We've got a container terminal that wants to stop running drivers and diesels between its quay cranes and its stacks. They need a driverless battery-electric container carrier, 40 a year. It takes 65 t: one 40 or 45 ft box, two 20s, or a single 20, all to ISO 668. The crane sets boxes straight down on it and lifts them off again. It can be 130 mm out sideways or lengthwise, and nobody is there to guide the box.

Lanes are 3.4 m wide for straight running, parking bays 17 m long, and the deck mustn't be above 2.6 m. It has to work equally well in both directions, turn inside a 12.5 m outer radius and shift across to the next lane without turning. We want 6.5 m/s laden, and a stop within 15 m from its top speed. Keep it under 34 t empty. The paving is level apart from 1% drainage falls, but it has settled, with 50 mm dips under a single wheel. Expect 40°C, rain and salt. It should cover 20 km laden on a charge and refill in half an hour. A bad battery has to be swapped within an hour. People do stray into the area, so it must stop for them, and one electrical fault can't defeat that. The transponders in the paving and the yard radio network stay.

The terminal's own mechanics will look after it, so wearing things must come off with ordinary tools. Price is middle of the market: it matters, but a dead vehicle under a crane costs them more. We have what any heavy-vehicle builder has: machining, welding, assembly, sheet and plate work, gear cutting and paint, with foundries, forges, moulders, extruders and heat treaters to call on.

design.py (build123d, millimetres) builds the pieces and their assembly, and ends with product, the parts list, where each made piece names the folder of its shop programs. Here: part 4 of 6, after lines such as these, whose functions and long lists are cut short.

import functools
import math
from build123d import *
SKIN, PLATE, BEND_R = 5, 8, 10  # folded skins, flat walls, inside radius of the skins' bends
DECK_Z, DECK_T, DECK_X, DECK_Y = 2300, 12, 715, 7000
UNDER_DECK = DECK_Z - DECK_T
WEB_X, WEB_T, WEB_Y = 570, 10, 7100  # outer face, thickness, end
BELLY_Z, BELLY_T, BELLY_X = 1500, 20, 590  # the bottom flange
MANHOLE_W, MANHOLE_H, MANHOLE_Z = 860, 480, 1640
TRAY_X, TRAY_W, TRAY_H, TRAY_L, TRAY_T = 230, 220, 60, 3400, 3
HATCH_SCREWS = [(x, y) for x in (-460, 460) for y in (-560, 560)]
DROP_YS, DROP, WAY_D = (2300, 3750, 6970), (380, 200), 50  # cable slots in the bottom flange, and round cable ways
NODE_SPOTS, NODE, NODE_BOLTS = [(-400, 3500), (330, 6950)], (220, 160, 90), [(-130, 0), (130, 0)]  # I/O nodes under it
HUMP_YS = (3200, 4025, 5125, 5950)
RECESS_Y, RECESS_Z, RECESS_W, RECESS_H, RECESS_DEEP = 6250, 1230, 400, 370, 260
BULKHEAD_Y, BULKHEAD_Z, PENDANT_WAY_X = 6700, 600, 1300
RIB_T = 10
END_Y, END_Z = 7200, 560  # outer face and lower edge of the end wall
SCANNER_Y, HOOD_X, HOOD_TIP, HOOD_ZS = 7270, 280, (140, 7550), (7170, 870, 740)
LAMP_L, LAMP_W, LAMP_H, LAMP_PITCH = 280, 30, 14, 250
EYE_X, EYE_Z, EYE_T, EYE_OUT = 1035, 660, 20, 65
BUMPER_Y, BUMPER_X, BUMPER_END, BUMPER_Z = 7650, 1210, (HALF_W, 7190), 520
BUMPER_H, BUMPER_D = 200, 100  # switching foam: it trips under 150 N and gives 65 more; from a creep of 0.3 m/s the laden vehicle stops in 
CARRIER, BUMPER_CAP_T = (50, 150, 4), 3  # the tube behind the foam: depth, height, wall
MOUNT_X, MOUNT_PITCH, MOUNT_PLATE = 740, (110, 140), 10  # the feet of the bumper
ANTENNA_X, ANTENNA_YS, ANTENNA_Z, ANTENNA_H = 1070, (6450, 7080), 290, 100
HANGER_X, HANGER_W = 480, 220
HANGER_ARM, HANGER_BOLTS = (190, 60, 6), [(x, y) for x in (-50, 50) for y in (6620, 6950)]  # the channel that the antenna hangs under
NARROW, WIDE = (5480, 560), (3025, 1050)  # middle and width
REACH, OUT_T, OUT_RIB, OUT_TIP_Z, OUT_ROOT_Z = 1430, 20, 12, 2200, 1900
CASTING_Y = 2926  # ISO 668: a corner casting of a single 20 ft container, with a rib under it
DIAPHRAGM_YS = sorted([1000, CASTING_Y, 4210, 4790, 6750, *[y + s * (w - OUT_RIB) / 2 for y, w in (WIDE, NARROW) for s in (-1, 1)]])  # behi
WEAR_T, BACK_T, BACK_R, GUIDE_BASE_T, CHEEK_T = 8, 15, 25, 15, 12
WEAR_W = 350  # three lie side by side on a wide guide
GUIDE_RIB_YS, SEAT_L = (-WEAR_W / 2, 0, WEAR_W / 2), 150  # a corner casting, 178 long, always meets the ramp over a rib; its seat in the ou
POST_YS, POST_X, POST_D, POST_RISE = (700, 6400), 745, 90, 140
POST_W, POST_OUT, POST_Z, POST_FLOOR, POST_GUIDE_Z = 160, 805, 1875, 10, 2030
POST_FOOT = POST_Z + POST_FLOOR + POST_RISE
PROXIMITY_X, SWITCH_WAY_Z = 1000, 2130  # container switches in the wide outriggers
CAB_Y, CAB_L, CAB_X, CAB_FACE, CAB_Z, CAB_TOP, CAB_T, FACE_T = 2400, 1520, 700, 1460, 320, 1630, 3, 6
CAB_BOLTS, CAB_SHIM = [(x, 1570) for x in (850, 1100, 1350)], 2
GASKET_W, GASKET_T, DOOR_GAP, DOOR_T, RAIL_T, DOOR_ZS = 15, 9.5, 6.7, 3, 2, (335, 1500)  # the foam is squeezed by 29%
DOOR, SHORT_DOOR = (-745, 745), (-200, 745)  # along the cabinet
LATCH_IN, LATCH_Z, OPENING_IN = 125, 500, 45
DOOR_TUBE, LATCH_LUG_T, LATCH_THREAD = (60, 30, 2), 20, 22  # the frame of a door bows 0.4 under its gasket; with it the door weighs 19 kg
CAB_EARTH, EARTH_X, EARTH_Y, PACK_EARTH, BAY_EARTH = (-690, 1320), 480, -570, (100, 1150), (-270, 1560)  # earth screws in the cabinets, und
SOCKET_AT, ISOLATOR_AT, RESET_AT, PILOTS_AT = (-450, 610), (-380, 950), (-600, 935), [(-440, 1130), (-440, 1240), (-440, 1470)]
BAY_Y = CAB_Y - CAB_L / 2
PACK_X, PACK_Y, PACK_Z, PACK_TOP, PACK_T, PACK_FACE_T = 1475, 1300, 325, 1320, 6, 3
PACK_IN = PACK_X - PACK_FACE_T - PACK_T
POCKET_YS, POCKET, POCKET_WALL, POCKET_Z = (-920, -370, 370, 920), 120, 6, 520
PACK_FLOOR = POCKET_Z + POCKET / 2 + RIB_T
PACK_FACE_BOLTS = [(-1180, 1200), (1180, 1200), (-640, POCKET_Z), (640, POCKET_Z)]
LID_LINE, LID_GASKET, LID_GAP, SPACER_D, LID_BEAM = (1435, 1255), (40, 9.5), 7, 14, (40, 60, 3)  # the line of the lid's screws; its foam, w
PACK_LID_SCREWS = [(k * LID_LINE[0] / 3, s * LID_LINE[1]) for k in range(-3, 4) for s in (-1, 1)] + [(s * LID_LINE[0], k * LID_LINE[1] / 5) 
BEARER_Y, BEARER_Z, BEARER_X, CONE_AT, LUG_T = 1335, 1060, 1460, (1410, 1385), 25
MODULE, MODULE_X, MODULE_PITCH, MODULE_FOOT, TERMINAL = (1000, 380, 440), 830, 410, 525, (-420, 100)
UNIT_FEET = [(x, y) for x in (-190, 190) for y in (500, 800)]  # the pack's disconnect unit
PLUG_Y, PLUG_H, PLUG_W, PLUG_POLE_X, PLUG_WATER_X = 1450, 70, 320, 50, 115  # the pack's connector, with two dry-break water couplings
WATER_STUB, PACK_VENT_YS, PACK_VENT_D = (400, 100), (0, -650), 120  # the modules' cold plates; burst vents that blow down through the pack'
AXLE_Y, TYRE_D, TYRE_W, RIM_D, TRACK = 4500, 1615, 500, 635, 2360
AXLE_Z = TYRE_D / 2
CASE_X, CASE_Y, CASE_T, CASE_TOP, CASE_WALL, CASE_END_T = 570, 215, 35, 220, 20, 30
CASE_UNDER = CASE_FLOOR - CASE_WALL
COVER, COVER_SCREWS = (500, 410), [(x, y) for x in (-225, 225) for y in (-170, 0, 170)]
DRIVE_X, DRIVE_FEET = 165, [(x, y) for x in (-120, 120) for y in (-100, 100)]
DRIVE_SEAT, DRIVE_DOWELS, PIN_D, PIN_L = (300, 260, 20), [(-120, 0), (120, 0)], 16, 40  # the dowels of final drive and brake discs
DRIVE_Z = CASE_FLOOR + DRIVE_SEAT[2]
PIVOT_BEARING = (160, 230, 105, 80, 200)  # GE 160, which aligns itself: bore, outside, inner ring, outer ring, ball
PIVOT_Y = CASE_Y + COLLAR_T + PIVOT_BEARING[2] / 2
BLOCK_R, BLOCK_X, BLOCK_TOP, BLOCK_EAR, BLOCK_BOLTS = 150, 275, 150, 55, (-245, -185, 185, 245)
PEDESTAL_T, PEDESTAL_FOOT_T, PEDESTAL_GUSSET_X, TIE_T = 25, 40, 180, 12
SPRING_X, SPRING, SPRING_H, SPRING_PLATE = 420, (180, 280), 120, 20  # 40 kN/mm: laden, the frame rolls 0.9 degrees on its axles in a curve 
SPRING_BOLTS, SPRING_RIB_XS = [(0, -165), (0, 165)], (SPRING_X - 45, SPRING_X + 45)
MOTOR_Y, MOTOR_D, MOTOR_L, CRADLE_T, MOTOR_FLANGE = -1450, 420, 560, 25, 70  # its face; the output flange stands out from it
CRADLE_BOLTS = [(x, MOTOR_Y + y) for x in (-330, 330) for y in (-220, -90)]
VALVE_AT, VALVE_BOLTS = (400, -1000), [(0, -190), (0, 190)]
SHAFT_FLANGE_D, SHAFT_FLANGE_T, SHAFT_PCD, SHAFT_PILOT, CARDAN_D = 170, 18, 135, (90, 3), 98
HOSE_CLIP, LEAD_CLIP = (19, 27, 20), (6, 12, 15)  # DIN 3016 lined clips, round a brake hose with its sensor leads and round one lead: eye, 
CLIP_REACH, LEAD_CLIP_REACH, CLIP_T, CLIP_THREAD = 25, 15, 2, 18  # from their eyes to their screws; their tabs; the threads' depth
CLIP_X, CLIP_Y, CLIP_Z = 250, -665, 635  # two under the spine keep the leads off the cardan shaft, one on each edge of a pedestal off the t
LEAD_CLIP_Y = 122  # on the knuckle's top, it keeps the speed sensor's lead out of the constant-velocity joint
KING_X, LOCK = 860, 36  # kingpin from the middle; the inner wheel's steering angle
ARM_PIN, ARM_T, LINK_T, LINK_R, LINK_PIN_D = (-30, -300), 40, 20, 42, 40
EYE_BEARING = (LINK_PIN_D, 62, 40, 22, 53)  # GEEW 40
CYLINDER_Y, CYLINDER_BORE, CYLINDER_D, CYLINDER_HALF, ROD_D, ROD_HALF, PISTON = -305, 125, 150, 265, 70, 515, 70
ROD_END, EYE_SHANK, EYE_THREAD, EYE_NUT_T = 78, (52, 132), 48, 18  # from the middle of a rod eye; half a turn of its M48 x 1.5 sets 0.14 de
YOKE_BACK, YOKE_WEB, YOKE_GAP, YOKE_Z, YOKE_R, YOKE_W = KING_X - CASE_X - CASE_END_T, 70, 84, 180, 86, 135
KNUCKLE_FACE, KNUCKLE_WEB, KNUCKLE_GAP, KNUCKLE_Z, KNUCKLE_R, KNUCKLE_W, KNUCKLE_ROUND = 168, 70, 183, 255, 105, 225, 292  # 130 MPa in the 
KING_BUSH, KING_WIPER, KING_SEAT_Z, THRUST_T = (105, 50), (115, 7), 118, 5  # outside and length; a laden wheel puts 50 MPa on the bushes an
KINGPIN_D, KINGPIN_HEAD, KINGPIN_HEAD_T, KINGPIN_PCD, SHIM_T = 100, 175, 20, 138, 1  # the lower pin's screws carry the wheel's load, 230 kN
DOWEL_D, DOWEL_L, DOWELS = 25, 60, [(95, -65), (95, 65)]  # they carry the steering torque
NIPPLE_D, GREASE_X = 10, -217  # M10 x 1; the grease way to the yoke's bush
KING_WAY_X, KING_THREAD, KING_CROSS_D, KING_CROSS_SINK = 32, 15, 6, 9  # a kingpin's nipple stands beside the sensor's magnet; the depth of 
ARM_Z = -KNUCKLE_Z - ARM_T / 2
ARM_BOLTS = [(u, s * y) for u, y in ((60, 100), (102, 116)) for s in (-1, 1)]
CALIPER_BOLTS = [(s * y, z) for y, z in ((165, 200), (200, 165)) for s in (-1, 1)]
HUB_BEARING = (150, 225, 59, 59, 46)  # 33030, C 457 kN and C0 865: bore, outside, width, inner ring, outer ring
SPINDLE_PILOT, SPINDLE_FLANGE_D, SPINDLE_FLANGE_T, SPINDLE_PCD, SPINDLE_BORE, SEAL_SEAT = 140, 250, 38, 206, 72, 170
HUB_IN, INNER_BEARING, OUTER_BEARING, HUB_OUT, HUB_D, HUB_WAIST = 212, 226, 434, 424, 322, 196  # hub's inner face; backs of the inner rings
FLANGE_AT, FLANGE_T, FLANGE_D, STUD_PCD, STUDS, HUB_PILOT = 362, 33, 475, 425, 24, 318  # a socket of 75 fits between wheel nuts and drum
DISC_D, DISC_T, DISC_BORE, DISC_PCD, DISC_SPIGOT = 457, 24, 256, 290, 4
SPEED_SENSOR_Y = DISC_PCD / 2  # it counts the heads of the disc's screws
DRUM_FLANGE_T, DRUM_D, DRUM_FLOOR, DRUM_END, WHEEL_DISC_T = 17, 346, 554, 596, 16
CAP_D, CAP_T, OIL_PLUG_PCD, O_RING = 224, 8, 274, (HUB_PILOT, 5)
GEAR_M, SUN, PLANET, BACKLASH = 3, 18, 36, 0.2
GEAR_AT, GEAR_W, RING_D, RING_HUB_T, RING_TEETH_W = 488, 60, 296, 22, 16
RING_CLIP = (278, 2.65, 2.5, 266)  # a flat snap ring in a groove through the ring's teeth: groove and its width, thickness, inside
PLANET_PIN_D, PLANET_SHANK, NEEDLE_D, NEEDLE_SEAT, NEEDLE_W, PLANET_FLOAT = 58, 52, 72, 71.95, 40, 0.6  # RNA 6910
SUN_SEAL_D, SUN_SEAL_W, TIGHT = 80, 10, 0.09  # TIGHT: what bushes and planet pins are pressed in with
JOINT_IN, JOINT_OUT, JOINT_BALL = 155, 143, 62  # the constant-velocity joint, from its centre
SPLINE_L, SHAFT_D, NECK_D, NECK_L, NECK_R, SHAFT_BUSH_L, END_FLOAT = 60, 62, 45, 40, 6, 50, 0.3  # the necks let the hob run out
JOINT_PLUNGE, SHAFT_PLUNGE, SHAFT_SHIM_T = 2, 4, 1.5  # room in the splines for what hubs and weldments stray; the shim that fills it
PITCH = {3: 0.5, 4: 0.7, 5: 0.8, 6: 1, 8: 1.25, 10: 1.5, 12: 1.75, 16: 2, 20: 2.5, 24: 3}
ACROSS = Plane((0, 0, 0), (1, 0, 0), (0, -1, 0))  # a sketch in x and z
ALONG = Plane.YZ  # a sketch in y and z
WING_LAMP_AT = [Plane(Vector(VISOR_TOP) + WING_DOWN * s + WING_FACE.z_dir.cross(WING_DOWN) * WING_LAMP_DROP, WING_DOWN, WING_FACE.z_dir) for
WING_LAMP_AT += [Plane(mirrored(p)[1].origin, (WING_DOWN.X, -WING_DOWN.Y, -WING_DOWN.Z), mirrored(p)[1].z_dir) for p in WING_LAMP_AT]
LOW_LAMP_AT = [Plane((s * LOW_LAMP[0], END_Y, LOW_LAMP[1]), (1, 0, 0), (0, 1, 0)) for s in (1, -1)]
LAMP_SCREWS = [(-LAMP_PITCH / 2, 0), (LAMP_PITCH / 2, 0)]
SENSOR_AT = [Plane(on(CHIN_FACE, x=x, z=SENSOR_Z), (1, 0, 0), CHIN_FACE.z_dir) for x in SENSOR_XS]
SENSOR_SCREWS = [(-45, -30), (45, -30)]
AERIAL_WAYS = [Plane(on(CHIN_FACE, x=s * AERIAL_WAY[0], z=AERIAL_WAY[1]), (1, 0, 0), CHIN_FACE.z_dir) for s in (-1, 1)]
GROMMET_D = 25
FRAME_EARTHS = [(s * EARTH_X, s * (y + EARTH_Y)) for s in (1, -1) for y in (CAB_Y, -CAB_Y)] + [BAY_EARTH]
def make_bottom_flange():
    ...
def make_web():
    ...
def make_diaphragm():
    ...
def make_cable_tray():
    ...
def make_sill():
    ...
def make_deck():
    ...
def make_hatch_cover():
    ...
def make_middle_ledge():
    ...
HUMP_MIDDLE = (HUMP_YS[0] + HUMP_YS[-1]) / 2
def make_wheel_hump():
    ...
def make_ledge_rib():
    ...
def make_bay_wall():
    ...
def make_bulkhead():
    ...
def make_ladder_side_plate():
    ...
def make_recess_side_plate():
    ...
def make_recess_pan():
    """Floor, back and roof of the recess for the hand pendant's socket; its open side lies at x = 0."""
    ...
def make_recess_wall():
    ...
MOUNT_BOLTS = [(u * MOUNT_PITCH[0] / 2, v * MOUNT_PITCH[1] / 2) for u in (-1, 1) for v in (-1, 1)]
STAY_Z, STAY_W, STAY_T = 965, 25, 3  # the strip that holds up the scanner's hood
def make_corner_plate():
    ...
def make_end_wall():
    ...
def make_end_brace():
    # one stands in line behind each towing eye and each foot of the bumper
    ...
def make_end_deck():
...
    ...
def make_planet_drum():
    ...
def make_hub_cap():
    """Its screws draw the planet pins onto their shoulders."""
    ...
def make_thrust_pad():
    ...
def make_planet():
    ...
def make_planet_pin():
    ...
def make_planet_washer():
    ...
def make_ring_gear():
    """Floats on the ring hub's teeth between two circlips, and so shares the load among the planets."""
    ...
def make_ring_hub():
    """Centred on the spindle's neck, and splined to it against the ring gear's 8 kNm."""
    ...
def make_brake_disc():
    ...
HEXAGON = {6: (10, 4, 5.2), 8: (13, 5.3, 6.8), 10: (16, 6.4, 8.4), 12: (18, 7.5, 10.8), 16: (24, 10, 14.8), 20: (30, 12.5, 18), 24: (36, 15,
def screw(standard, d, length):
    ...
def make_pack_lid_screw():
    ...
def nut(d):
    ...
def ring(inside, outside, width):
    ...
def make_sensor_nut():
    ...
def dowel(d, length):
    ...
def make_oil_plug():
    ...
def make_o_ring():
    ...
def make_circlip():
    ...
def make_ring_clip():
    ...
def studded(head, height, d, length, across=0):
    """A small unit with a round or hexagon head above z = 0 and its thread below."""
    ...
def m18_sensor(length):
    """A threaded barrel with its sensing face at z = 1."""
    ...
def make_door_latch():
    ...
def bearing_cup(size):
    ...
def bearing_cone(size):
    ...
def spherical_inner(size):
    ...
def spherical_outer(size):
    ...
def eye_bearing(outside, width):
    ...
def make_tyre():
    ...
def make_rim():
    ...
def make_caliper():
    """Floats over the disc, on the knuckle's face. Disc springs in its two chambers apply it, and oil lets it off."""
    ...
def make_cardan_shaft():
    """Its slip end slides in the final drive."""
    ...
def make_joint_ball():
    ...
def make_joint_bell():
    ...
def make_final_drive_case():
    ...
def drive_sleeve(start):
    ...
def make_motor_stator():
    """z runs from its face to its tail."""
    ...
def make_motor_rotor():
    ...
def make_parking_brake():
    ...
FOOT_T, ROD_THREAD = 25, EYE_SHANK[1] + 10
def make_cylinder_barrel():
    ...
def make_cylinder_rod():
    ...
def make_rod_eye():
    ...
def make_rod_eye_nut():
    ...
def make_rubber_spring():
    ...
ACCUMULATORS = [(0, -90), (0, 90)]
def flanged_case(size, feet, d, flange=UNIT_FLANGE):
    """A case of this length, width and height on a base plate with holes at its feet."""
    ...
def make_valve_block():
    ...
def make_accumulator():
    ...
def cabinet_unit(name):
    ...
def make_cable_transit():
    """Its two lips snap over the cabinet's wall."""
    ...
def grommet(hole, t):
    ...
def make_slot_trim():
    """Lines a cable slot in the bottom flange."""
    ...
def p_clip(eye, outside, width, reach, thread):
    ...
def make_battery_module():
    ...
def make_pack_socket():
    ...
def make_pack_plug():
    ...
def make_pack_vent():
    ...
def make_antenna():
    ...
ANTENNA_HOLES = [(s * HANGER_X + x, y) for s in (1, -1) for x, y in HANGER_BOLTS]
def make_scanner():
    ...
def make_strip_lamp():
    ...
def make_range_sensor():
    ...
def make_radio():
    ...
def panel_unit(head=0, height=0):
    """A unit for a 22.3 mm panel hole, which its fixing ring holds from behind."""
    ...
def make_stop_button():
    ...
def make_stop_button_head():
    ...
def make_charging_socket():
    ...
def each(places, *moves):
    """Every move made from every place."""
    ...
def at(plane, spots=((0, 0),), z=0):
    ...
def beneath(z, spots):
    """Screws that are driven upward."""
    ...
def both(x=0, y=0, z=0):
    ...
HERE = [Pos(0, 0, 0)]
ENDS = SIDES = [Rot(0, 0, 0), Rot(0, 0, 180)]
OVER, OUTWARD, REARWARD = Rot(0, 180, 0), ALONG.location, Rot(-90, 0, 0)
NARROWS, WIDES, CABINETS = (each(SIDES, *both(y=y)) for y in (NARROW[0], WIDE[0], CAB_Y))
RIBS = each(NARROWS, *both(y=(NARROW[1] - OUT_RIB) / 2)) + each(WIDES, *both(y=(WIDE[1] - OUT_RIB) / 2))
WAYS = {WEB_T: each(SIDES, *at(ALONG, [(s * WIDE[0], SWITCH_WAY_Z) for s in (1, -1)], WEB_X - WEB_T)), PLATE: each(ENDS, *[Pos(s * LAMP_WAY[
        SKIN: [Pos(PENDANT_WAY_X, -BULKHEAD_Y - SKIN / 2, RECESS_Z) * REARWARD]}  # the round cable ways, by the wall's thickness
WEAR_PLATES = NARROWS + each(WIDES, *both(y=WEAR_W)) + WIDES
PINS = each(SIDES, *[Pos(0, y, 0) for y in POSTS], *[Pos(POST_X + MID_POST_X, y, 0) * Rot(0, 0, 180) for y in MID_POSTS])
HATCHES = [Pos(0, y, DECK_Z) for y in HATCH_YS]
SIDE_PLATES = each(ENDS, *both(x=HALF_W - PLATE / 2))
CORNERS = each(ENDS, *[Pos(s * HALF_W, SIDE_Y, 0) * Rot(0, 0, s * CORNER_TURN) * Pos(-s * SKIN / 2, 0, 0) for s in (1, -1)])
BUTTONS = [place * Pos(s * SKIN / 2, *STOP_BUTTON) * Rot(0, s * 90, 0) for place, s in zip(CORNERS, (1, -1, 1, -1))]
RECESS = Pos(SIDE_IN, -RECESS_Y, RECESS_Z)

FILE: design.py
WINGS = each(ENDS, *[Pos(0, BUMPER_Y, BUMPER_Z) * Rot(0, a, 0) * Pos(BUMPER_X, 0, 0) * Rot(0, 0, -WING_TURN) for a in (0, 180)])
BUMPERS = each(ENDS, Pos(0, BUMPER_Y, BUMPER_Z))
BUMPER_FEET = each(ENDS, *[Pos(s * MOUNT_X, END_Y, BUMPER_Z) * REARWARD for s in (1, -1)])
FOOT_BOLTS = each(BUMPER_FEET, *at(TOP, MOUNT_BOLTS))
LAMPS = each(ENDS, *[p.location for p in WING_LAMP_AT + LOW_LAMP_AT])
SENSORS, RADIOS = each(ENDS, SENSOR_AT[1].location), each(ENDS, *[p.location for p in SENSOR_AT[::2]])
NODES = each(ENDS, *beneath(BELLY_Z, NODE_SPOTS))
DOORS = list(zip(CABINETS, (SHORT_DOOR, DOOR, DOOR, DOOR)))
LATCH_LUGS = [cabinet * Pos(0, y, 0) for cabinet, door in DOORS for y, _ in latches(door)]
DOOR_RAILS = [cabinet * Pos(DOOR_X - DOOR_TUBE[0] / 2, door[0] + FRAME_IN, z) * REARWARD for cabinet, door in DOORS for z in FRAME_ZS]
FITTED = [(name, cabinet * at(PANEL, [(y, z)])[0]) for cabinet, units in zip(CABINETS, LAYOUT) for name, y, z in units]
CHARGING = ALONG.offset(FACE_OUT)
PANEL_UNITS = each(CABINETS[:1], *at(CHARGING, [ISOLATOR_AT, RESET_AT, *PILOTS_AT]))
PENDANT = RECESS * at(ALONG.offset(CAB_T - RECESS_DEEP))[0]
PACK_VENTS = [Pos(0, y, PACK_FLOOR) for y in PACK_VENT_YS]
MODULES = each(SIDES, *[Pos(MODULE_X, y, PACK_FLOOR) for y in MODULE_YS])
MODULE_LINKS = each(SIDES, *[Pos(MODULE_X + TERMINAL[0], y + MODULE_PITCH / 2, PACK_FLOOR + TERMINAL_Z) for y in MODULE_YS[:-1]])
STRING_END_YS = (MODULE_YS[0] - TERMINAL[1], MODULE_YS[-1] + TERMINAL[1])  # the terminals that take a cable's lug
DISCONNECT_Y = (UNIT_FEET[0][1] + UNIT_FEET[1][1]) / 2
LID_BEAMS = both(x=LID_LINE[0] / 3)
EARTHS = each(CABINETS, *at(PANEL, [CAB_EARTH])) + [Pos(*PACK_EARTH, PACK_FLOOR)]
CONES = each(ENDS, *[Pos(s * CONE_AT[0], CONE_AT[1], BEARER_Z) for s in (1, -1)])

AXLES = each(ENDS, Pos(0, AXLE_Y, AXLE_Z))
HALVES = each(AXLES, *SIDES)  # +x looks toward a wheel, or +y toward a trunnion
TRUNNIONS = each(HALVES, Pos(0, CASE_Y, 0) * REARWARD)
PIVOTS = each(HALVES, Pos(0, PIVOT_Y, 0) * REARWARD)
MOTORS = each(AXLES, Pos(0, MOTOR_Y, 0) * ACROSS.location)
SHAFTS = each(AXLES, ACROSS.location)
VALVES = each(AXLES, *beneath(UNDER_SPINE, [VALVE_AT]))
SPINE_CLIPS = [Plane((s * CLIP_X, CLIP_Y, UNDER_SPINE), (0, 1, 0), (0, 0, -1)).location for s in (1, -1)]
HOSE_CLIPS = each(AXLES, *SPINE_CLIPS, *[Pos(0, -BLOCK_MIDDLE, 0) * edge.location for edge in PEDESTAL_EDGES])
KINGS = each(HALVES, Pos(KING_X, 0, 0))
LEAD_CLIPS = each(KINGS, Pos(0, LEAD_CLIP_Y, KNUCKLE_Z) * Rot(0, 0, -90))
KING_ENDS = each(KINGS, *HERE, Rot(180, 0, 0))
CALIPERS = KING_ENDS  # one over each disc and one under it
HUBS = each(KINGS, OUTWARD)
HUB_BEARINGS = each(HUBS, Pos(0, 0, INNER_CUP) * OVER, Pos(0, 0, OUTER_CUP))
PLANET_AXES = each(HUBS, *[Pos(x, y, 0) * Rot(0, 0, 180 / PLANET) for x, y in PLANETS])
STEER_SIDES = each(AXLES, Pos(0, 0, ARM_Z), Pos(0, 0, ARM_Z) * OVER)  # the left and right steering parts are each other turned over
ARMS = each(STEER_SIDES, Pos(KING_X, 0, 0))
ARM_EYES = each(AXLES, *[Pos(s * (KING_X + ARM_PIN[0]), ARM_PIN[1], ARM_Z) for s in (1, -1)])
ROD_EYES = each(AXLES, *[Pos(s * ROD_HALF, CYLINDER_Y, ARM_Z) for s in (1, -1)])
ROD_ENDS = each(AXLES, *[Pos(s * ROD_HALF, CYLINDER_Y, ARM_Z) * turn for s, turn in zip((1, -1), SIDES)])
LINK_EYES = [eye for pair in zip(ROD_EYES, ARM_EYES) for eye in pair]
LINK_TURN = math.degrees(math.atan2(ARM_PIN[1] - CYLINDER_Y, KING_X + ARM_PIN[0] - ROD_HALF))
LINKS = each(AXLES, *[Pos(s * ROD_HALF, CYLINDER_Y, ARM_Z + z) * Rot(0, 0, s * LINK_TURN) * Pos(s * LINK_L / 2, 0, 0) for s in (1, -1) for z in (ARM_T / 2 + LINK_GAP, -LINK_STACK / 2)])
STOP_SCREWS = each(AXLES, *[Pos(s * KING_X, 0, ARM_Z) * Rot(0, 0, -s * LOCK) * Pos(s * (ARM_EDGE - HEXAGON[24][1]), -STOP_LEVER, 0) * Plane(origin=(0, 0, 0), x_dir=(0, s, 0), z_dir=(s, 0, 0)).location for s in (1, -1)])

PLACES, COPIES = {}, {}


def put(name, part, places):
    """The copies of a piece; they are kept by name for the product's lists."""
    PLACES[name], COPIES[name] = places, [place * part for place in places]
    return COPIES[name]


# What screws what: standard, diameter and length. Hexagon bolts are of class 10.9 and socket screws 12.9; all go in with thread locker, which also seals the pack's and the hubs' threads.
SCREWS = {"Hatch screw": ("ISO10642", 10, 25), "Guide bolt": ("ISO4017", 16, 35), "Wear plate screw": ("ISO10642", 10, 20), "Pin stop screw": ("ISO4762", 16, 16), "Lamp screw": ("ISO4762", 5, 12),
          "Sensor screw": ("ISO4762", 5, 10), "Tray screw": ("ISO4762", 8, 16), "Scanner screw": ("ISO4762", 6, 16), "Antenna bolt": ("ISO4017", 12, 25), "Node screw": ("ISO4762", 8, 20),
          "Stay screw": ("ISO4762", 6, 10), "Bumper screw": ("ISO4762", 8, 16), "Mount bolt": ("ISO4017", 16, 40), "Vent screw": ("ISO4762", 6, 16),
          "Cabinet bolt": ("ISO4017", 10, 16), "Unit screw": ("ISO4762", 10, 16), "Socket screw": ("ISO4762", 6, 16), "Module bolt": ("ISO4017", 10, 25),
          "Disconnect bolt": ("ISO4017", 10, 16), "Terminal screw": ("ISO4017", 10, 25), "Pack face bolt": ("ISO4017", 12, 20), "Connector bolt": ("ISO4017", 6, 16),
          "End terminal screw": ("ISO4017", 10, 20), "Earth screw": ("ISO4017", 8, 10), "Frame earth screw": ("ISO4017", 8, 12), "Hose clip screw": ("ISO4762", 8, 16), "Lead clip screw": ("ISO4762", 6, 16),
          "Drive bolt": ("ISO4017", 16, 65), "Cover screw": ("ISO4017", 10, 30), "Bracket screw": ("ISO4762", 8, 20), "Trunnion bolt": ("ISO4017", 24, 90), "Spring bolt": ("ISO4017", 12, 30),
          "Cradle bolt": ("ISO4017", 20, 40), "Motor bolt": ("ISO4017", 16, 50), "Shaft bolt": ("ISO4762", 12, 40), "Brake screw": ("ISO4762", 10, 35), "Valve bolt": ("ISO4017", 12, 35),
          "Cylinder bolt": ("ISO4017", 20, 50), "Steering stop screw": ("ISO4017", 24, 60), "Kingpin screw": ("ISO4762", 16, 55), "Arm bolt": ("ISO4017", 20, 70), "Spindle screw": ("ISO4762", 20, 60),
          "Caliper bolt": ("ISO4017", 20, 45), "Disc screw": ("ISO4762", 12, 45), "Drum screw": ("ISO10642", 10, 35), "Cap screw": ("ISO10642", 10, 25),
          "Retaining screw": ("ISO4017", 10, 35), "Wheel stud": ("ISO4017", 20, 90)}


def screws(name, places):
    return put(name, screw(*SCREWS[name]), places)


def unit(name):
    return put(name, cabinet_unit(name), [place for kind, place in FITTED if kind == name])


if __name__ == "__main__":
    assembly = Compound(children=[
        *put("Deck", make_deck(), HERE),  # Deck
        *put("Bottom flange", make_bottom_flange(), HERE),  # Bottom flange
        *put("Web", make_web(), SIDES),  # Web
        *put("Diaphragm", make_diaphragm(), each(ENDS, *[Pos(0, y, 0) for y in DIAPHRAGM_YS])),  # Diaphragm
        *put("Cable tray", make_cable_tray(), each(ENDS, *[Pos(s * TRAY_X, k * TRAY_L, MANHOLE_Z) for s in (1, -1) for k in (0.5, 1.5)])),  # Cable tray
        *put("Slot trim", make_slot_trim(), each(ENDS, *[Pos(0, y, BELLY_Z) for y in DROP_YS])),  # Slot trim
        *put("Web grommet", grommet(WAY_D, WEB_T), WAYS[WEB_T]),  # Web grommet
        *put("End wall grommet", grommet(WAY_D, PLATE), WAYS[PLATE]),  # End wall grommet
        *put("Bulkhead grommet", grommet(WAY_D, SKIN), WAYS[SKIN]),  # Bulkhead grommet
        *put("Sill", make_sill(), SIDES),  # Sill
        *put("Hatch cover", make_hatch_cover(), HATCHES),  # Hatch cover
        *screws("Hatch screw", each(HATCHES, *at(TOP, HATCH_SCREWS))),  # Hatch screw
        *put("Middle ledge", make_middle_ledge(), SIDES),  # Middle ledge
        *put("Wheel hump", make_wheel_hump(), each(SIDES, *both(y=HUMP_MIDDLE))),  # Wheel hump
        *put("Ledge rib", make_ledge_rib(), each(SIDES, *HERE, *both(y=CAB_Y + CAB_HALF + CAB_SHIM + RIB_T / 2), *both(y=HUMP_YS[-1] + 2 * RIB_T))),  # Ledge rib
        *put("Bay wall", make_bay_wall(), each(ENDS, Pos(0, BAY_Y - RIB_T / 2, 0))),  # Bay wall
        *put("Bay gusset", make_bay_gusset(), each(ENDS, *[Pos(s * (WEB_X - WEB_T / 2), BAY_Y, BELLY_Z) for s in (1, -1)])),  # Bay gusset
        *put("Bulkhead", make_bulkhead(), each(ENDS, Pos(0, BULKHEAD_Y, 0))),  # Bulkhead
        *put("Ladder side plate", make_ladder_side_plate(), SIDE_PLATES[:3]),  # Ladder side plate
        *put("Recess side plate", make_recess_side_plate(), SIDE_PLATES[3:]),  # Recess side plate
        *put("Recess pan", make_recess_pan(), [RECESS]),  # Recess pan
        *put("Recess wall", make_recess_wall(), each([RECESS], *both(y=(RECESS_W + CAB_T) / 2))),  # Recess wall
        *put("Corner plate", make_corner_plate(), CORNERS),  # Corner plate
        *put("End wall", make_end_wall(), ENDS),  # End wall
        *put("End brace", make_end_brace(), each(ENDS, *both(x=EYE_X), *both(x=MOUNT_X))),  # End brace
        *put("End deck", make_end_deck(), ENDS),  # End deck
        *put("Visor", make_visor(), ENDS),  # Visor
        *put("Visor lid", make_visor_lid(), ENDS),  # Visor lid
        *put("Brow", make_brow(), ENDS),  # Brow
        *put("Tower", make_tower(), ENDS),  # Tower
        *put("Tower chin", make_tower_chin(), ENDS),  # Tower chin
        *put("End stop shell", make_end_stop_shell(), ENDS),  # End stop shell
        *put("End stop ramp", make_end_stop_ramp(), ENDS),  # End stop ramp
        *put("Towing eye", make_towing_eye(), each(ENDS, *[Pos(s * EYE_X, END_Y, EYE_Z) for s in (1, -1)])),  # Towing eye
        *put("Outrigger rib", make_outrigger_rib(), RIBS + each(SIDES, *both(y=CASTING_Y))),  # Outrigger rib
        *put("Narrow outrigger top", make_narrow_outrigger_top(), NARROWS),  # Narrow outrigger top
        *put("Wide outrigger top", make_wide_outrigger_top(), WIDES),  # Wide outrigger top
        *put("Corner seat", make_corner_seat(), WIDES),  # Corner seat
        *put("Narrow soffit", make_narrow_soffit(), NARROWS),  # Narrow soffit
        *put("Wide soffit", make_wide_soffit(), WIDES),  # Wide soffit
        *put("Narrow guide base", make_narrow_guide_base(), NARROWS),  # Narrow guide base
        *put("Wide guide base", make_wide_guide_base(), WIDES),  # Wide guide base
        *put("Guide cheek", make_guide_cheek(), RIBS),  # Guide cheek
        *put("Guide rib", make_guide_rib(), each(WIDES, *[Pos(0, y, 0) for y in GUIDE_RIB_YS])),  # Guide rib
        *put("Narrow guide back", make_narrow_guide_back(), NARROWS),  # Narrow guide back
        *put("Wide guide back", make_wide_guide_back(), WIDES),  # Wide guide back
        *screws("Guide bolt", [p for guides, (_, w) in ((NARROWS, NARROW), (WIDES, WIDE)) for p in each(guides, *at(TOP, guide_bolts(w), DECK_Z + GUIDE_BASE_T))]),  # Guide bolt
        *put("Narrow wear plate", make_narrow_wear_plate(), NARROWS),  # Narrow wear plate
        *put("Wide wear plate", make_wide_wear_plate(), each(WIDES, *both(y=WEAR_W))),  # Wide wear plate
        *put("Corner wear plate", make_wide_wear_plate(), WIDES),  # Corner wear plate

        *screws("Wear plate screw", each(WEAR_PLATES, *at(RAMP_PLANE, WEAR_SCREWS))),  # Wear plate screw
        *put("Container switch", m18_sensor(60), each(WIDES, Pos(PROXIMITY_X, 0, DECK_Z - 3))),  # Container switch
        *put("Container switch nut", make_sensor_nut(), each(WIDES, Pos(PROXIMITY_X, 0, DECK_Z - OUT_T) * OVER)),  # Container switch nut
        *put("Pin box", make_pin_box(), PINS),  # Pin box
        *put("Pin box cheek", make_pin_box_cheek(), each(PINS, *both(y=(POST_W - PLATE) / 2))),  # Pin box cheek
        *put("Pin floor", make_pin_floor(), each(PINS, Pos(0, 0, POST_Z))),  # Pin floor
        *put("Pin guide", make_pin_guide(), each(PINS, Pos(0, 0, POST_GUIDE_Z))),  # Pin guide
        *put("Pin cap", make_pin_cap(), each(PINS, Pos(0, 0, UNDER_DECK))),  # Pin cap
        *put("Pin spring", make_pin_spring(), each(PINS, Pos(POST_X, 0, POST_Z + POST_FLOOR))),  # Pin spring
        *put("Stop pin", make_stop_pin(), each(PINS, Pos(POST_X, 0, POST_FOOT))),  # Stop pin
        *screws("Pin stop screw", each(PINS, Pos(POST_X, 0, POST_FOOT) * STOP_SCREW_SEAT.location)),  # Pin stop screw
        *put("Bumper bar", make_bumper_bar(), BUMPERS),  # Bumper bar
        *put("Bumper wing", make_bumper_wing(), WINGS),  # Bumper wing
        *put("Bumper cap", make_bumper_cap(), each(WINGS, Pos(WING_L - BUMPER_CAP_T, 0, 0))),  # Bumper cap
        *put("Bumper arm", make_bumper_arm(), each(BUMPER_FEET, Pos(0, 0, MOUNT_PLATE))),  # Bumper arm
        *put("Bumper foot", make_bumper_foot(), BUMPER_FEET),  # Bumper foot
        *screws("Mount bolt", each(FOOT_BOLTS, Pos(0, 0, MOUNT_PLATE))),  # Mount bolt
        *put("Mount nut", nut(16), each(FOOT_BOLTS, Pos(0, 0, -PLATE) * OVER)),  # Mount nut
        *put("Safety bumper", switching_foam(BAR_PLAN, BAR_SCREWS), BUMPERS),  # Safety bumper
        *put("Safety bumper wing", switching_foam(wing_plan(WING_L), WING_SCREWS), WINGS),  # Safety bumper wing
        *screws("Bumper screw", [p for tubes, spots in ((BUMPERS, BAR_SCREWS), (WINGS, WING_SCREWS)) for p in each(tubes, *at(ACROSS, spots, BUMPER_D + CARRIER[2]))]),  # Bumper screw
        *put("Scanner shelf", make_scanner_shelf(), ENDS),  # Scanner shelf
        *put("Scanner tray", make_scanner_tray(), ENDS),  # Scanner tray
        *put("Scanner hood", make_scanner_hood(), ENDS),  # Scanner hood
        *put("Grommet", grommet(GROMMET_D, HOOD_T), each(ENDS, Pos(SCANNER_WAY[0], HOOD_ZS[0], SCANNER_WAY[1]) * REARWARD)),  # Grommet
        *put("Chin grommet", grommet(GROMMET_D, SKIN), each(ENDS, *[p.location * OVER for p in AERIAL_WAYS])),  # Chin grommet
        *screws("Tray screw", each(ENDS, *at(TOP, TRAY_SCREWS, TRAY_Z + HOOD_T))),  # Tray screw
        *put("Scanner", make_scanner(), ENDS),  # Scanner
        *screws("Scanner screw", each(ENDS, *at(ACROSS, SCANNER_SCREWS, -HOOD_ZS[0]))),  # Scanner screw
        *put("Hood stay", make_hood_stay(), ENDS),  # Hood stay
        *screws("Stay screw", each(ENDS, Pos(0, END_Y + STAY_T, STAY_Z) * REARWARD, *at(HOOD_SLOPE, [(0, STAY_FOOT[2])], STAY_T))),  # Stay screw
        *put("Antenna hanger", make_antenna_hanger(), each(ENDS, *both(x=HANGER_X))),  # Antenna hanger
        *put("Antenna arm", make_antenna_arm(), each(ENDS, *both(x=HANGER_X))),  # Antenna arm
        *put("Antenna", make_antenna(), ENDS),  # Antenna
        *screws("Antenna bolt", each(ENDS, *at(TOP, ANTENNA_HOLES, ANTENNA_Z + ANTENNA_H + HANGER_ARM[2]))),  # Antenna bolt
        *put("Strip lamp", make_strip_lamp(), LAMPS),  # Strip lamp
        *screws("Lamp screw", each(LAMPS, *at(TOP, LAMP_SCREWS, LAMP_H / 2))),  # Lamp screw
        *put("Range sensor", make_range_sensor(), SENSORS),  # Range sensor
        *put("Radio", make_radio(), RADIOS),  # Radio
        *screws("Sensor screw", each(ENDS, *[spot for p in SENSOR_AT for spot in at(p, SENSOR_SCREWS, 5)])),  # Sensor screw
        *put("Stop button", make_stop_button(), BUTTONS),  # Stop button
        *put("Stop button head", make_stop_button_head(), BUTTONS),  # Stop button head
        *put("Isolator", panel_unit(65, 45), PANEL_UNITS[:1]),  # Isolator
        *put("Reset button", panel_unit(24, 16), PANEL_UNITS[1:2]),  # Reset button
        *put("Pilot lamp", panel_unit(24, 16), PANEL_UNITS[2:]),  # Pilot lamp
        *put("Pendant socket", panel_unit(40, 45), [PENDANT]),  # Pendant socket
        *put("Fixing ring", ring(22, 29, 6), each(BUTTONS, Pos(0, 0, -SKIN) * OVER) + each(PANEL_UNITS, Pos(0, 0, -FACE_T) * OVER) + [PENDANT * Pos(0, 0, -CAB_T) * OVER]),  # Fixing ring
        *put("IO node", flanged_case(NODE, NODE_BOLTS, 8), NODES),  # IO node
        *screws("Node screw", each(NODES, *at(TOP, NODE_BOLTS, UNIT_FLANGE))),  # Node screw
        *put("Hose clip", p_clip(*HOSE_CLIP, CLIP_REACH, 8), HOSE_CLIPS),  # Hose clip
        *screws("Hose clip screw", each(HOSE_CLIPS, Pos(CLIP_REACH, 0, CLIP_T))),  # Hose clip screw
        *put("Cabinet shell", make_cabinet_shell(), CABINETS[:2]),  # Cabinet shell
        *put("Vented shell", make_vented_shell(), CABINETS[2:]),  # Vented shell
        *put("Cabinet end", make_cabinet_end(), each(CABINETS[:2], Pos(0, 0, CAB_Z)) + each(CABINETS, Pos(0, 0, CAB_TOP - SKIN))),  # Cabinet end
        *put("Vented floor", make_vented_floor(), each(CABINETS[2:], Pos(0, 0, CAB_Z))),  # Vented floor
        *put("Cabinet shim", make_cabinet_shim(), each(SIDES, *both(y=CAB_Y + CAB_HALF + CAB_SHIM / 2))),  # Cabinet shim
        *put("Cable transit", make_cable_transit(), each(CABINETS, ENTRY_AT.location)),  # Cable transit
        *put("Charging face", make_charging_face(), CABINETS[:1]),  # Charging face
        *put("Cabinet face", make_cabinet_face(), CABINETS[1:]),  # Cabinet face
        *put("Short drip rail", make_short_drip_rail(), CABINETS[:1]),  # Short drip rail
        *put("Drip rail", make_drip_rail(), CABINETS[1:]),  # Drip rail
        *put("Short door gasket", make_short_door_gasket(), CABINETS[:1]),  # Short door gasket
        *put("Door gasket", make_door_gasket(), CABINETS[1:]),  # Door gasket
        *put("Short door", make_short_door(), CABINETS[:1]),  # Short door
        *put("Door", make_door(), CABINETS[1:]),  # Door
        *put("Short door rail", make_short_door_rail(), DOOR_RAILS[:2]),  # Short door rail
        *put("Door rail", make_door_rail(), DOOR_RAILS[2:]),  # Door rail
        *put("Door stiffener", make_door_stiffener(), [c * Pos(DOOR_X - DOOR_TUBE[0] / 2, y, SILL_Z + DOOR_TUBE[1]) for c, (a, b) in DOORS for y in (a + UPRIGHT_IN, b - UPRIGHT_IN)]),  # Door stiffener
        *put("Latch lug", make_latch_lug(), LATCH_LUGS),  # Latch lug
        *put("Door latch", make_door_latch(), each(LATCH_LUGS, *at(ALONG, [(0, LATCH_Z)], DOOR_X + DOOR_T))),  # Door latch
        *screws("Cabinet bolt", each(CABINETS, *[Rot(0, 0, a) * Pos(s * x, CAB_T - CAB_HALF, z) * REARWARD for a, s in ((0, 1), (180, -1)) for x, z in CAB_BOLTS])),  # Cabinet bolt
        *put("Power plate", make_power_plate(), CABINETS[0:1]),  # Power plate
        *put("Control plate", make_control_plate(), CABINETS[1:2]),  # Control plate
        *put("Cooling plate", make_cooling_plate(), CABINETS[2:3]),  # Cooling plate
        *put("Hydraulic plate", make_hydraulic_plate(), CABINETS[3:4]),  # Hydraulic plate
        *unit("Inverter"),  # Inverter
        *unit("Distribution box"),  # Distribution box
        *unit("Controller"),  # Controller
        *unit("Navigation computer"),  # Navigation computer
        *unit("Converter"),  # Converter
        *unit("Backup battery"),  # Backup battery
        *unit("Hydraulic station"),  # Hydraulic station
        *unit("Chiller"),  # Chiller
        *unit("Safety relay"),  # Safety relay
        *screws("Unit screw", [place * p for name, place in FITTED for p in at(TOP, unit_screws(name), UNIT_FLANGE)]),  # Unit screw
        *put("Charging socket", make_charging_socket(), each(CABINETS[:1], *at(CHARGING, [SOCKET_AT]))),  # Charging socket
        *screws("Socket screw", each(CABINETS[:1], *at(CHARGING, SOCKET_SCREWS, 8))),  # Socket screw
        *screws("Earth screw", EARTHS),  # Earth screw
        *screws("Frame earth screw", beneath(BELLY_Z, FRAME_EARTHS)),  # Frame earth screw
        *put("Pack bearer", make_pack_bearer(), ENDS),  # Pack bearer
        *put("Bearer cap", make_bearer_cap(), each(ENDS, *both(x=BEARER_X - PACK_T / 2))),  # Bearer cap
        *put("Centring cone", make_centring_cone(), CONES),  # Centring cone
        *put("Pack floor", make_pack_floor(), HERE),  # Pack floor
        *put("Pack tube", make_pack_tube(), [Pos(0, y, POCKET_Z) for y in POCKET_YS]),  # Pack tube
        *put("Plug wall", make_plug_wall(), ENDS[:1]),  # Plug wall
        *put("Pack wall", make_pack_wall(), ENDS[1:]),  # Pack wall
        *put("Pack rail", make_pack_rail(), SIDES),  # Pack rail
        *put("Pack end", make_pack_end(), SIDES),  # Pack end
        *put("Locating lug", make_locating_lug(), CONES[:1]),  # Locating lug
        *put("Slotted lug", make_slotted_lug(), CONES[1:2]),  # Slotted lug
        *put("Pack lug", make_pack_lug(), CONES[2:]),  # Pack lug
        *put("Lug gusset", make_lug_gusset(), each(ENDS, *[Pos(s * (CONE_AT[0] - 45), PACK_Y, BEARER_Z + LUG_T) for s in (1, -1)])),  # Lug gusset
        *put("Face pad", make_face_pad(), each(SIDES, *[p * OVER for p in at(ALONG, PACK_FACE_BOLTS, PACK_IN)])),  # Face pad
        *put("Battery module", make_battery_module(), MODULES),  # Battery module
        *screws("Module bolt", each(MODULES, *at(TOP, MODULE_BOLTS, 15))),  # Module bolt
        *put("Module link", make_module_link(), MODULE_LINKS),  # Module link
        *screws("Terminal screw", each(MODULE_LINKS, *at(TOP, LINK_HOLES, LINK_BAR_T))),  # Terminal screw
        *screws("End terminal screw", each(SIDES, *[Pos(MODULE_X + TERMINAL[0], y, PACK_FLOOR + TERMINAL_Z) for y in STRING_END_YS])),  # End terminal screw
        *put("Disconnect unit", flanged_case((320, 700, 380), [(x, y - DISCONNECT_Y) for x, y in UNIT_FEET], 10), [Pos(0, DISCONNECT_Y, PACK_FLOOR)]),  # Disconnect unit
        *screws("Disconnect bolt", at(TOP, UNIT_FEET, PACK_FLOOR + UNIT_FLANGE)),  # Disconnect bolt
        *put("Pack vent", make_pack_vent(), PACK_VENTS),  # Pack vent
        *screws("Vent screw", each(PACK_VENTS, *at(TOP, VENT_SCREWS, 6))),  # Vent screw
        *put("Pack face", make_pack_face(), SIDES),  # Pack face
        *screws("Pack face bolt", each(SIDES, *at(ALONG, PACK_FACE_BOLTS, PACK_X))),  # Pack face bolt
        *put("Pack lid", make_pack_lid(), HERE),  # Pack lid
        *put("Lid beam", make_lid_beam(), each(LID_BEAMS, Pos(0, 0, PACK_TOP - PACK_FACE_T - LID_BEAM[1] / 2))),  # Lid beam
        *put("Lid gasket", make_lid_gasket(), HERE),  # Lid gasket
        *put("Lid spacer", ring(6.2, SPACER_D, LID_GAP), at(TOP, PACK_LID_SCREWS, PACK_RIM)),  # Lid spacer
        *put("Pack lid screw", make_pack_lid_screw(), at(TOP, PACK_LID_SCREWS, PACK_TOP)),  # Pack lid screw
        *put("Pack plug", make_pack_plug(), HERE),  # Pack plug
        *put("Pack socket", make_pack_socket(), [Pos(0, PLUG_Y, BEARER_Z)]),  # Pack socket
        *screws("Connector bolt", [Pos(x, PACK_Y + 10, z) * REARWARD for x, z in PLUG_BOLTS] + at(TOP, SOCKET_BOLTS, BEARER_Z + 10)),  # Connector bolt
        *put("Pedestal", make_pedestal(), each(HALVES, Pos(0, BLOCK_MIDDLE, 0))),  # Pedestal
        *put("Pedestal foot", make_pedestal_foot(), each(HALVES, Pos(0, BLOCK_MIDDLE, 0))),  # Pedestal foot
        *put("Pedestal gusset", make_pedestal_gusset(), each(HALVES, *[Pos(s * PEDESTAL_GUSSET_X, BLOCK_MIDDLE + PEDESTAL_T / 2, UNDER_SPINE) for s in (1, -1)])),  # Pedestal gusset
        *put("Pedestal tie", make_pedestal_tie(), each(HALVES, *[Pos(x, 0, 0) for x in (PEDESTAL_GUSSET_X, *SPRING_RIB_XS)])),  # Pedestal tie
        *put("Spring seat", make_spring_seat(), each(HALVES, Pos(SPRING_X, 0, 0))),  # Spring seat
        *put("Rubber spring", make_rubber_spring(), each(HALVES, Pos(SPRING_X, 0, SEAT_Z))),  # Rubber spring
        *screws("Spring bolt", each(HALVES, *beneath(SEAT_Z - 10, [(SPRING_X + x, y) for x, y in SPRING_BOLTS]))),  # Spring bolt
        *put("Trunnion block", make_trunnion_block(), each(HALVES, Pos(0, BLOCK_MIDDLE, 0))),  # Trunnion block
        *put("Pivot outer ring", spherical_outer(PIVOT_BEARING), PIVOTS),  # Pivot outer ring
        *put("Pivot inner ring", spherical_inner(PIVOT_BEARING), PIVOTS),  # Pivot inner ring
        *screws("Trunnion bolt", each(HALVES, *beneath(BLOCK_TOP - BLOCK_EAR, [(x, BLOCK_MIDDLE) for x in BLOCK_BOLTS]))),  # Trunnion bolt
        *put("Cradle top", make_cradle_top(), AXLES),  # Cradle top
        *put("Cradle face", make_cradle_face(), AXLES),  # Cradle face
        *put("Cradle gusset", make_cradle_gusset(), each(AXLES, *[Pos(s * GUSSET_X, MOTOR_Y, UNDER_SPINE - CASE_WALL) * SIDES[1] for s in (1, -1)])),  # Cradle gusset
        *screws("Cradle bolt", each(AXLES, *beneath(UNDER_SPINE - CASE_WALL, CRADLE_BOLTS))),  # Cradle bolt
        *put("Motor stator", make_motor_stator(), MOTORS),  # Motor stator
        *put("Motor rotor", make_motor_rotor(), MOTORS),  # Motor rotor
        *screws("Motor bolt", each(MOTORS, *beneath(-CRADLE_T, MOTOR_BOLTS))),  # Motor bolt
        *put("Parking brake", make_parking_brake(), each(MOTORS, Pos(0, 0, MOTOR_L))),  # Parking brake
        *screws("Brake screw", each(MOTORS, *at(TOP, PARK_BOLTS, MOTOR_L + 15))),  # Brake screw
        *put("Cardan shaft", make_cardan_shaft(), SHAFTS),  # Cardan shaft
        *screws("Shaft bolt", each(SHAFTS, *beneath(SHAFT_END - SHAFT_FLANGE_T, SHAFT_BOLTS))),  # Shaft bolt
        *put("Valve block", make_valve_block(), VALVES),  # Valve block
        *screws("Valve bolt", each(VALVES, *at(TOP, VALVE_BOLTS, 15))),  # Valve bolt
        *put("Accumulator", make_accumulator(), each(VALVES, *at(TOP, ACCUMULATORS, 110))),  # Accumulator
        *put("Axle side", make_axle_side(), each(HALVES, Pos(0, CASE_Y - CASE_T / 2, 0))),  # Axle side
        *put("Axle floor", make_axle_floor(), AXLES),  # Axle floor
        *put("Drive seat", make_drive_seat(), AXLES),  # Drive seat
        *put("Drive dowel", dowel(PIN_D, PIN_L), each(AXLES, *at(TOP, DRIVE_DOWELS, DRIVE_Z))),  # Drive dowel
        *put("Axle rib", make_axle_rib(), each(HALVES, *[Pos(x, 0, 0) for x in SPRING_RIB_XS])),  # Axle rib
        *put("Cylinder chock", make_cylinder_chock(), AXLES),  # Cylinder chock
        *put("Axle roof", make_axle_roof(), AXLES),  # Axle roof
        *put("Axle end", make_axle_end(), HALVES),  # Axle end
        *put("Trunnion", make_trunnion(), TRUNNIONS),  # Trunnion
        *put("Yoke", make_yoke(), KINGS),  # Yoke
        *put("Yoke bush", make_shaft_bush(), each(HUBS, Pos(0, 0, GREASE_X + SHAFT_BUSH_L / 2) * OVER)),  # Yoke bush
        *put("Yoke nipple", studded(6.5, 10.5, NIPPLE_D, 5.5, 11), each(KINGS, *at(ACROSS, [(GREASE_X, 0)], YOKE_W - 0.9))),  # Yoke nipple
        *put("Final drive case", make_final_drive_case(), AXLES),  # Final drive case
        *put("Final drive input", drive_sleeve(45 + END_FLOAT), SHAFTS),  # Final drive input
        *put("Final drive output", drive_sleeve(0.2), each(HALVES, OUTWARD)),  # Final drive output
        *screws("Drive bolt", each(AXLES, *beneath(CASE_UNDER, DRIVE_FEET))),  # Drive bolt
        *put("Axle cover", make_axle_cover(), AXLES),  # Axle cover
        *screws("Cover screw", each(AXLES, *at(TOP, COVER_SCREWS, CASE_TOP + RIB_T))),  # Cover screw
        *put("Half shaft", make_half_shaft(), each(HALVES, OUTWARD * Pos(0, 0, SOCKET_AT_DRIVE + END_FLOAT))),  # Half shaft
        *put("Joint ball", make_joint_ball(), HUBS),  # Joint ball
        *put("Joint bell", make_joint_bell(), HUBS),  # Joint bell
        *put("Shaft shim", make_shaft_shim(), each(HUBS, Pos(0, 0, SPLINE_L + JOINT_PLUNGE - JOINT_IN))),  # Shaft shim
        *put("Sun shaft", make_sun_shaft(), HUBS),  # Sun shaft
        *put("Thrust disc", make_thrust_disc(), KING_ENDS),  # Thrust disc
        *put("Kingpin bush", ring(KINGPIN_D + 0.05, *KING_BUSH), each(KING_ENDS, Pos(0, 0, KING_SEAT_Z + THRUST_T))),  # Kingpin bush
        *put("Kingpin wiper", ring(KINGPIN_D, *KING_WIPER), each(KING_ENDS, Pos(0, 0, YOKE_Z - KING_WIPER[1]))),  # Kingpin wiper
        *put("Knuckle", make_knuckle(), KINGS),  # Knuckle
        *put("Kingpin shim", make_kingpin_shim(), KING_ENDS),  # Kingpin shim
        *put("Kingpin", make_kingpin(), KING_ENDS),  # Kingpin
        *screws("Kingpin screw", each(KING_ENDS, *at(TOP, KINGPIN_SCREWS, KINGPIN_TOP))),  # Kingpin screw
        *put("Grease nipple", studded(6.5, 10.5, NIPPLE_D, 5.5, 11), each(KING_ENDS, Pos(KING_WAY_X, 0, KINGPIN_TOP))),  # Grease nipple
        *put("Sensor magnet", studded(18, 14, NIPPLE_D, 10, 17), each(KING_ENDS[::4], Pos(0, 0, KINGPIN_TOP))),  # Sensor magnet
        *put("Sensor bracket", make_sensor_bracket(), AXLES),  # Sensor bracket
        *screws("Bracket screw", each(AXLES, *at(TOP, BRACKET_SCREWS, CASE_TOP + BRACKET_T))),  # Bracket screw
        *put("Angle sensor", studded(30, 25, 18, 40, 27), each(KINGS[::2], Pos(0, 0, BRACKET_Z + BRACKET_T))),  # Angle sensor
        *put("Arm dowel", dowel(DOWEL_D, DOWEL_L), each(KINGS, *at(TOP, DOWELS, -KNUCKLE_Z))),  # Arm dowel
        *put("Steering arm", make_steering_arm(), ARMS),  # Steering arm
        *put("Arm bearing", eye_bearing(EYE_BEARING[1], EYE_BEARING[3]), ARM_EYES),  # Arm bearing
        *screws("Arm bolt", each(KINGS, *beneath(-KNUCKLE_Z - ARM_T, ARM_BOLTS))),  # Arm bolt
        *put("Steering stop", make_steering_stop(), each(STOP_SCREWS, Pos(0, 0, -STOP_GAP))),  # Steering stop
        *screws("Steering stop screw", STOP_SCREWS),  # Steering stop screw
        *put("Steering stop nut", nut(24), each(STOP_SCREWS, Pos(0, 0, -STOP_GAP))),  # Steering stop nut
        *put("Cylinder barrel", make_cylinder_barrel(), AXLES),  # Cylinder barrel
        *put("Cylinder rod", make_cylinder_rod(), AXLES),  # Cylinder rod
        *put("Rod eye", make_rod_eye(), ROD_ENDS),  # Rod eye
        *put("Rod eye nut", make_rod_eye_nut(), each(ROD_ENDS, Pos(-ROD_END, 0, 0) * OUTWARD)),  # Rod eye nut
        *screws("Cylinder bolt", each(AXLES, *at(ACROSS, CYLINDER_BOLTS, CASE_Y + FOOT_T))),  # Cylinder bolt
        *put("Track link", make_track_link(), LINKS),  # Track link
        *put("Link pin", make_link_pin(), each(LINK_EYES, Pos(0, 0, LINK_STACK / 2))),  # Link pin
        *put("Circlip", make_circlip(), each(LINK_EYES, Pos(0, 0, -LINK_STACK / 2 - 0.15))),  # Circlip
        *put("Spindle", make_spindle(), HUBS),  # Spindle
        *put("Spindle bush", make_shaft_bush(), each(HUBS, Pos(0, 0, SUN_BUSH_AT))),  # Spindle bush
        *put("Sun seal", ring(SHAFT_D, SUN_SEAL_D, SUN_SEAL_W), each(HUBS, Pos(0, 0, SUN_BUSH_AT - SUN_SEAL_W))),  # Sun seal
        *screws("Spindle screw", each(HUBS, *at(TOP, SPINDLE_SCREWS, KNUCKLE_FACE + SPINDLE_FLANGE_T - SPINDLE_SINK))),  # Spindle screw
        *put("Wheel speed sensor", m18_sensor(95), each(HUBS, Pos(SPEED_SENSOR_Y, 0, KNUCKLE_FACE + 5))),  # Wheel speed sensor
        *put("Speed sensor nut", make_sensor_nut(), each(HUBS, Pos(SPEED_SENSOR_Y, 0, KNUCKLE_FACE - KNUCKLE_WEB) * OVER)),  # Speed sensor nut
        *put("Lead clip", p_clip(*LEAD_CLIP, LEAD_CLIP_REACH, 6), LEAD_CLIPS),  # Lead clip
        *screws("Lead clip screw", each(LEAD_CLIPS, Pos(LEAD_CLIP_REACH, 0, CLIP_T))),  # Lead clip screw
        *put("Hub", make_hub(), HUBS),  # Hub

        *put("Hub bearing cup", bearing_cup(HUB_BEARING), HUB_BEARINGS),  # Hub bearing cup
        *put("Hub bearing cone", bearing_cone(HUB_BEARING), HUB_BEARINGS),  # Hub bearing cone
        *put("Hub seal", ring(SEAL_SEAT, SEAL_D, SEAL_W), each(HUBS, Pos(0, 0, SEAL_AT))),  # Hub seal
        *screws("Wheel stud", each(HUBS, *beneath(FLANGE_AT, STUD_SPOTS))),  # Wheel stud
        *put("Brake disc", make_brake_disc(), HUBS),  # Brake disc
        *put("Disc dowel", dowel(PIN_D, PIN_L), each(HUBS, *at(TOP, DISC_DOWELS, HUB_IN))),  # Disc dowel
        *screws("Disc screw", each(HUBS, *beneath(HUB_IN - DISC_T, DISC_SCREWS))),  # Disc screw
        *put("Caliper", make_caliper(), CALIPERS),  # Caliper
        *screws("Caliper bolt", each(CALIPERS, *at(ALONG, CALIPER_BOLTS, HUB_IN - DISC_T - 0.5))),  # Caliper bolt
        *put("Ring hub", make_ring_hub(), HUBS),  # Ring hub
        *put("Ring gear", make_ring_gear(), HUBS),  # Ring gear
        *put("Ring clip", make_ring_clip(), each(HUBS, *[Pos(0, 0, (a + b - RING_CLIP[2]) / 2) for a, b in RING_GROOVES])),  # Ring clip
        *put("Retaining shim", make_retaining_shim(), each(HUBS, Pos(0, 0, SPINDLE_END))),  # Retaining shim
        *put("Retaining plate", make_retaining_plate(), each(HUBS, Pos(0, 0, RING_AT))),  # Retaining plate
        *screws("Retaining screw", each(HUBS, *at(TOP, RETAINER_SCREWS, RETAINER_TOP))),  # Retaining screw
        *put("Planet drum", make_planet_drum(), HUBS),  # Planet drum
        *put("Drum seal", make_o_ring(), each(HUBS, Pos(0, 0, FLANGE_OUT + GROOVE_W / 2))),  # Drum seal
        *screws("Drum screw", each(HUBS, *at(TOP, DRUM_SCREWS, WHEEL_AT))),  # Drum screw
        *put("Oil plug", make_oil_plug(), each(HUBS, *at(TOP, OIL_PLUG, DRUM_END))),  # Oil plug
        *put("Hub cap", make_hub_cap(), HUBS),  # Hub cap
        *screws("Cap screw", each(HUBS, *at(TOP, PLANETS, DRUM_END + CAP_T))),  # Cap screw
        *put("Thrust pad", make_thrust_pad(), HUBS),  # Thrust pad
        *put("Planet washer", make_planet_washer(), PLANET_AXES),  # Planet washer
        *put("Planet", make_planet(), PLANET_AXES),  # Planet
        *put("Needle bearing", ring(PLANET_PIN_D, NEEDLE_D, NEEDLE_W), each(PLANET_AXES, Pos(0, 0, GEAR_AT + (GEAR_W - NEEDLE_W) / 2))),  # Needle bearing
        *put("Planet pin", make_planet_pin(), PLANET_AXES),  # Planet pin
        *put("Rim", make_rim(), HUBS),  # Rim
        *put("Tyre", make_tyre(), HUBS),  # Tyre
        *put("Wheel nut", nut(20), each(HUBS, *at(TOP, STUD_SPOTS, WHEEL_AT + WHEEL_DISC_T))),  # Wheel nut
    ])

    # ------------------------------------------------------------ pieces
    S355, S235, CRMO, CASE_STEEL = "structural steel S355", "mild steel S235", "alloy steel 42CrMo4", "case-hardening steel 16MnCr5"
    YELLOW, RED, WHITE, GREY, DARK, HUB_GREY = "#f5b400 paint", "#b3122a paint", "#f2f2f0 paint", "#bcc4c6 paint", "#26272a paint", "#46474a paint"
    MADE = {
        (S355, YELLOW): "Deck, Bottom flange, Web, Diaphragm, Cable tray, Sill, Hatch cover, Middle ledge, Wheel hump, Ledge rib, Bay wall, Bulkhead, Ladder side plate, Recess side plate, Corner plate, End wall, "
                        "End deck, Visor, Visor lid, Brow, Tower, Tower chin, Towing eye, Outrigger rib, Narrow outrigger top, Wide outrigger top, Narrow soffit, Wide soffit, Pin box, Pin box cheek, Pin floor, Pin guide, "
                        "Pin cap, Scanner shelf, Antenna hanger, Antenna arm, Pack bearer, Bearer cap, Centring cone, Pedestal, Pedestal foot, Pedestal gusset, Pedestal tie, Spring seat, "
                        "Bay gusset, End brace, Bumper bar, Bumper wing, Bumper cap, Bumper arm, Bumper foot",
        (S355, RED): "End stop shell, Narrow guide base, Wide guide base, Guide cheek, Guide rib, Narrow guide back, Wide guide back",
        (S355, WHITE): "End stop ramp, Locating lug, Slotted lug, Pack lug",
        (S355, GREY): "Pack floor, Pack tube, Plug wall, Pack wall, Pack end, Pack rail, Face pad, Lug gusset, Lid beam",
        (S355, DARK): "Trunnion block, Cradle top, Cradle face, Cradle gusset, Axle side, Axle floor, Drive seat, Axle roof, Axle end, Axle cover, Trunnion, Sensor bracket, "
                      "Axle rib, Cylinder chock, Steering arm, Steering stop, Track link",
        (S355, HUB_GREY): "Hub cap",
        ("cast iron", "steel"): "Brake disc",
        (S235, YELLOW): "Cabinet shell, Vented shell, Cabinet end, Vented floor, Cabinet shim, Charging face, Cabinet face, Short drip rail, Drip rail, Latch lug",
        ("aluminium 5052-H32", YELLOW): "Short door, Door",
        ("aluminium 6063-T6", YELLOW): "Short door rail, Door rail, Door stiffener",
        (S235, GREY): "Recess pan, Recess wall, Power plate, Control plate, Cooling plate, Hydraulic plate, Pack face, Pack lid",
        ("wear steel 450 HB", WHITE): "Narrow wear plate, Wide wear plate",
        ("wear steel 450 HB", "#3a3c40 paint"): "Corner wear plate, Corner seat",
        ("aluminium 5052-H32", "#a9aca6 paint"): "Scanner tray, Scanner hood, Hood stay",
        ("steel C45", "blackened steel"): "Stop pin",
        # 42CrMo4 comes quenched and tempered, from the stockist and from the foundry
        (CRMO, DARK): "Knuckle",
        (CRMO, "steel"): "Half shaft, Kingpin, Spindle, Ring hub, Ring gear, Retaining plate",
        (CASE_STEEL, "steel"): "Sun shaft, Planet, Planet pin, Thrust pad, Link pin",
        ("cast steel", DARK): "Yoke",
        ("ductile iron", HUB_GREY): "Hub, Planet drum",
        ("phosphor bronze", "bronze"): "Yoke bush, Spindle bush, Planet washer, Thrust disc",
        ("steel DC01", "steel"): "Kingpin shim, Shaft shim, Retaining shim",
        ("spring steel", "blackened steel"): "Pin spring",
        ("copper", "copper"): "Module link",
    }

    def male(d, length, pitch=None, top=0):
        return {"male": True, "d": d, "pitch": pitch or PITCH[d], "from": [0, 0, top], "to": [0, 0, top - length]}
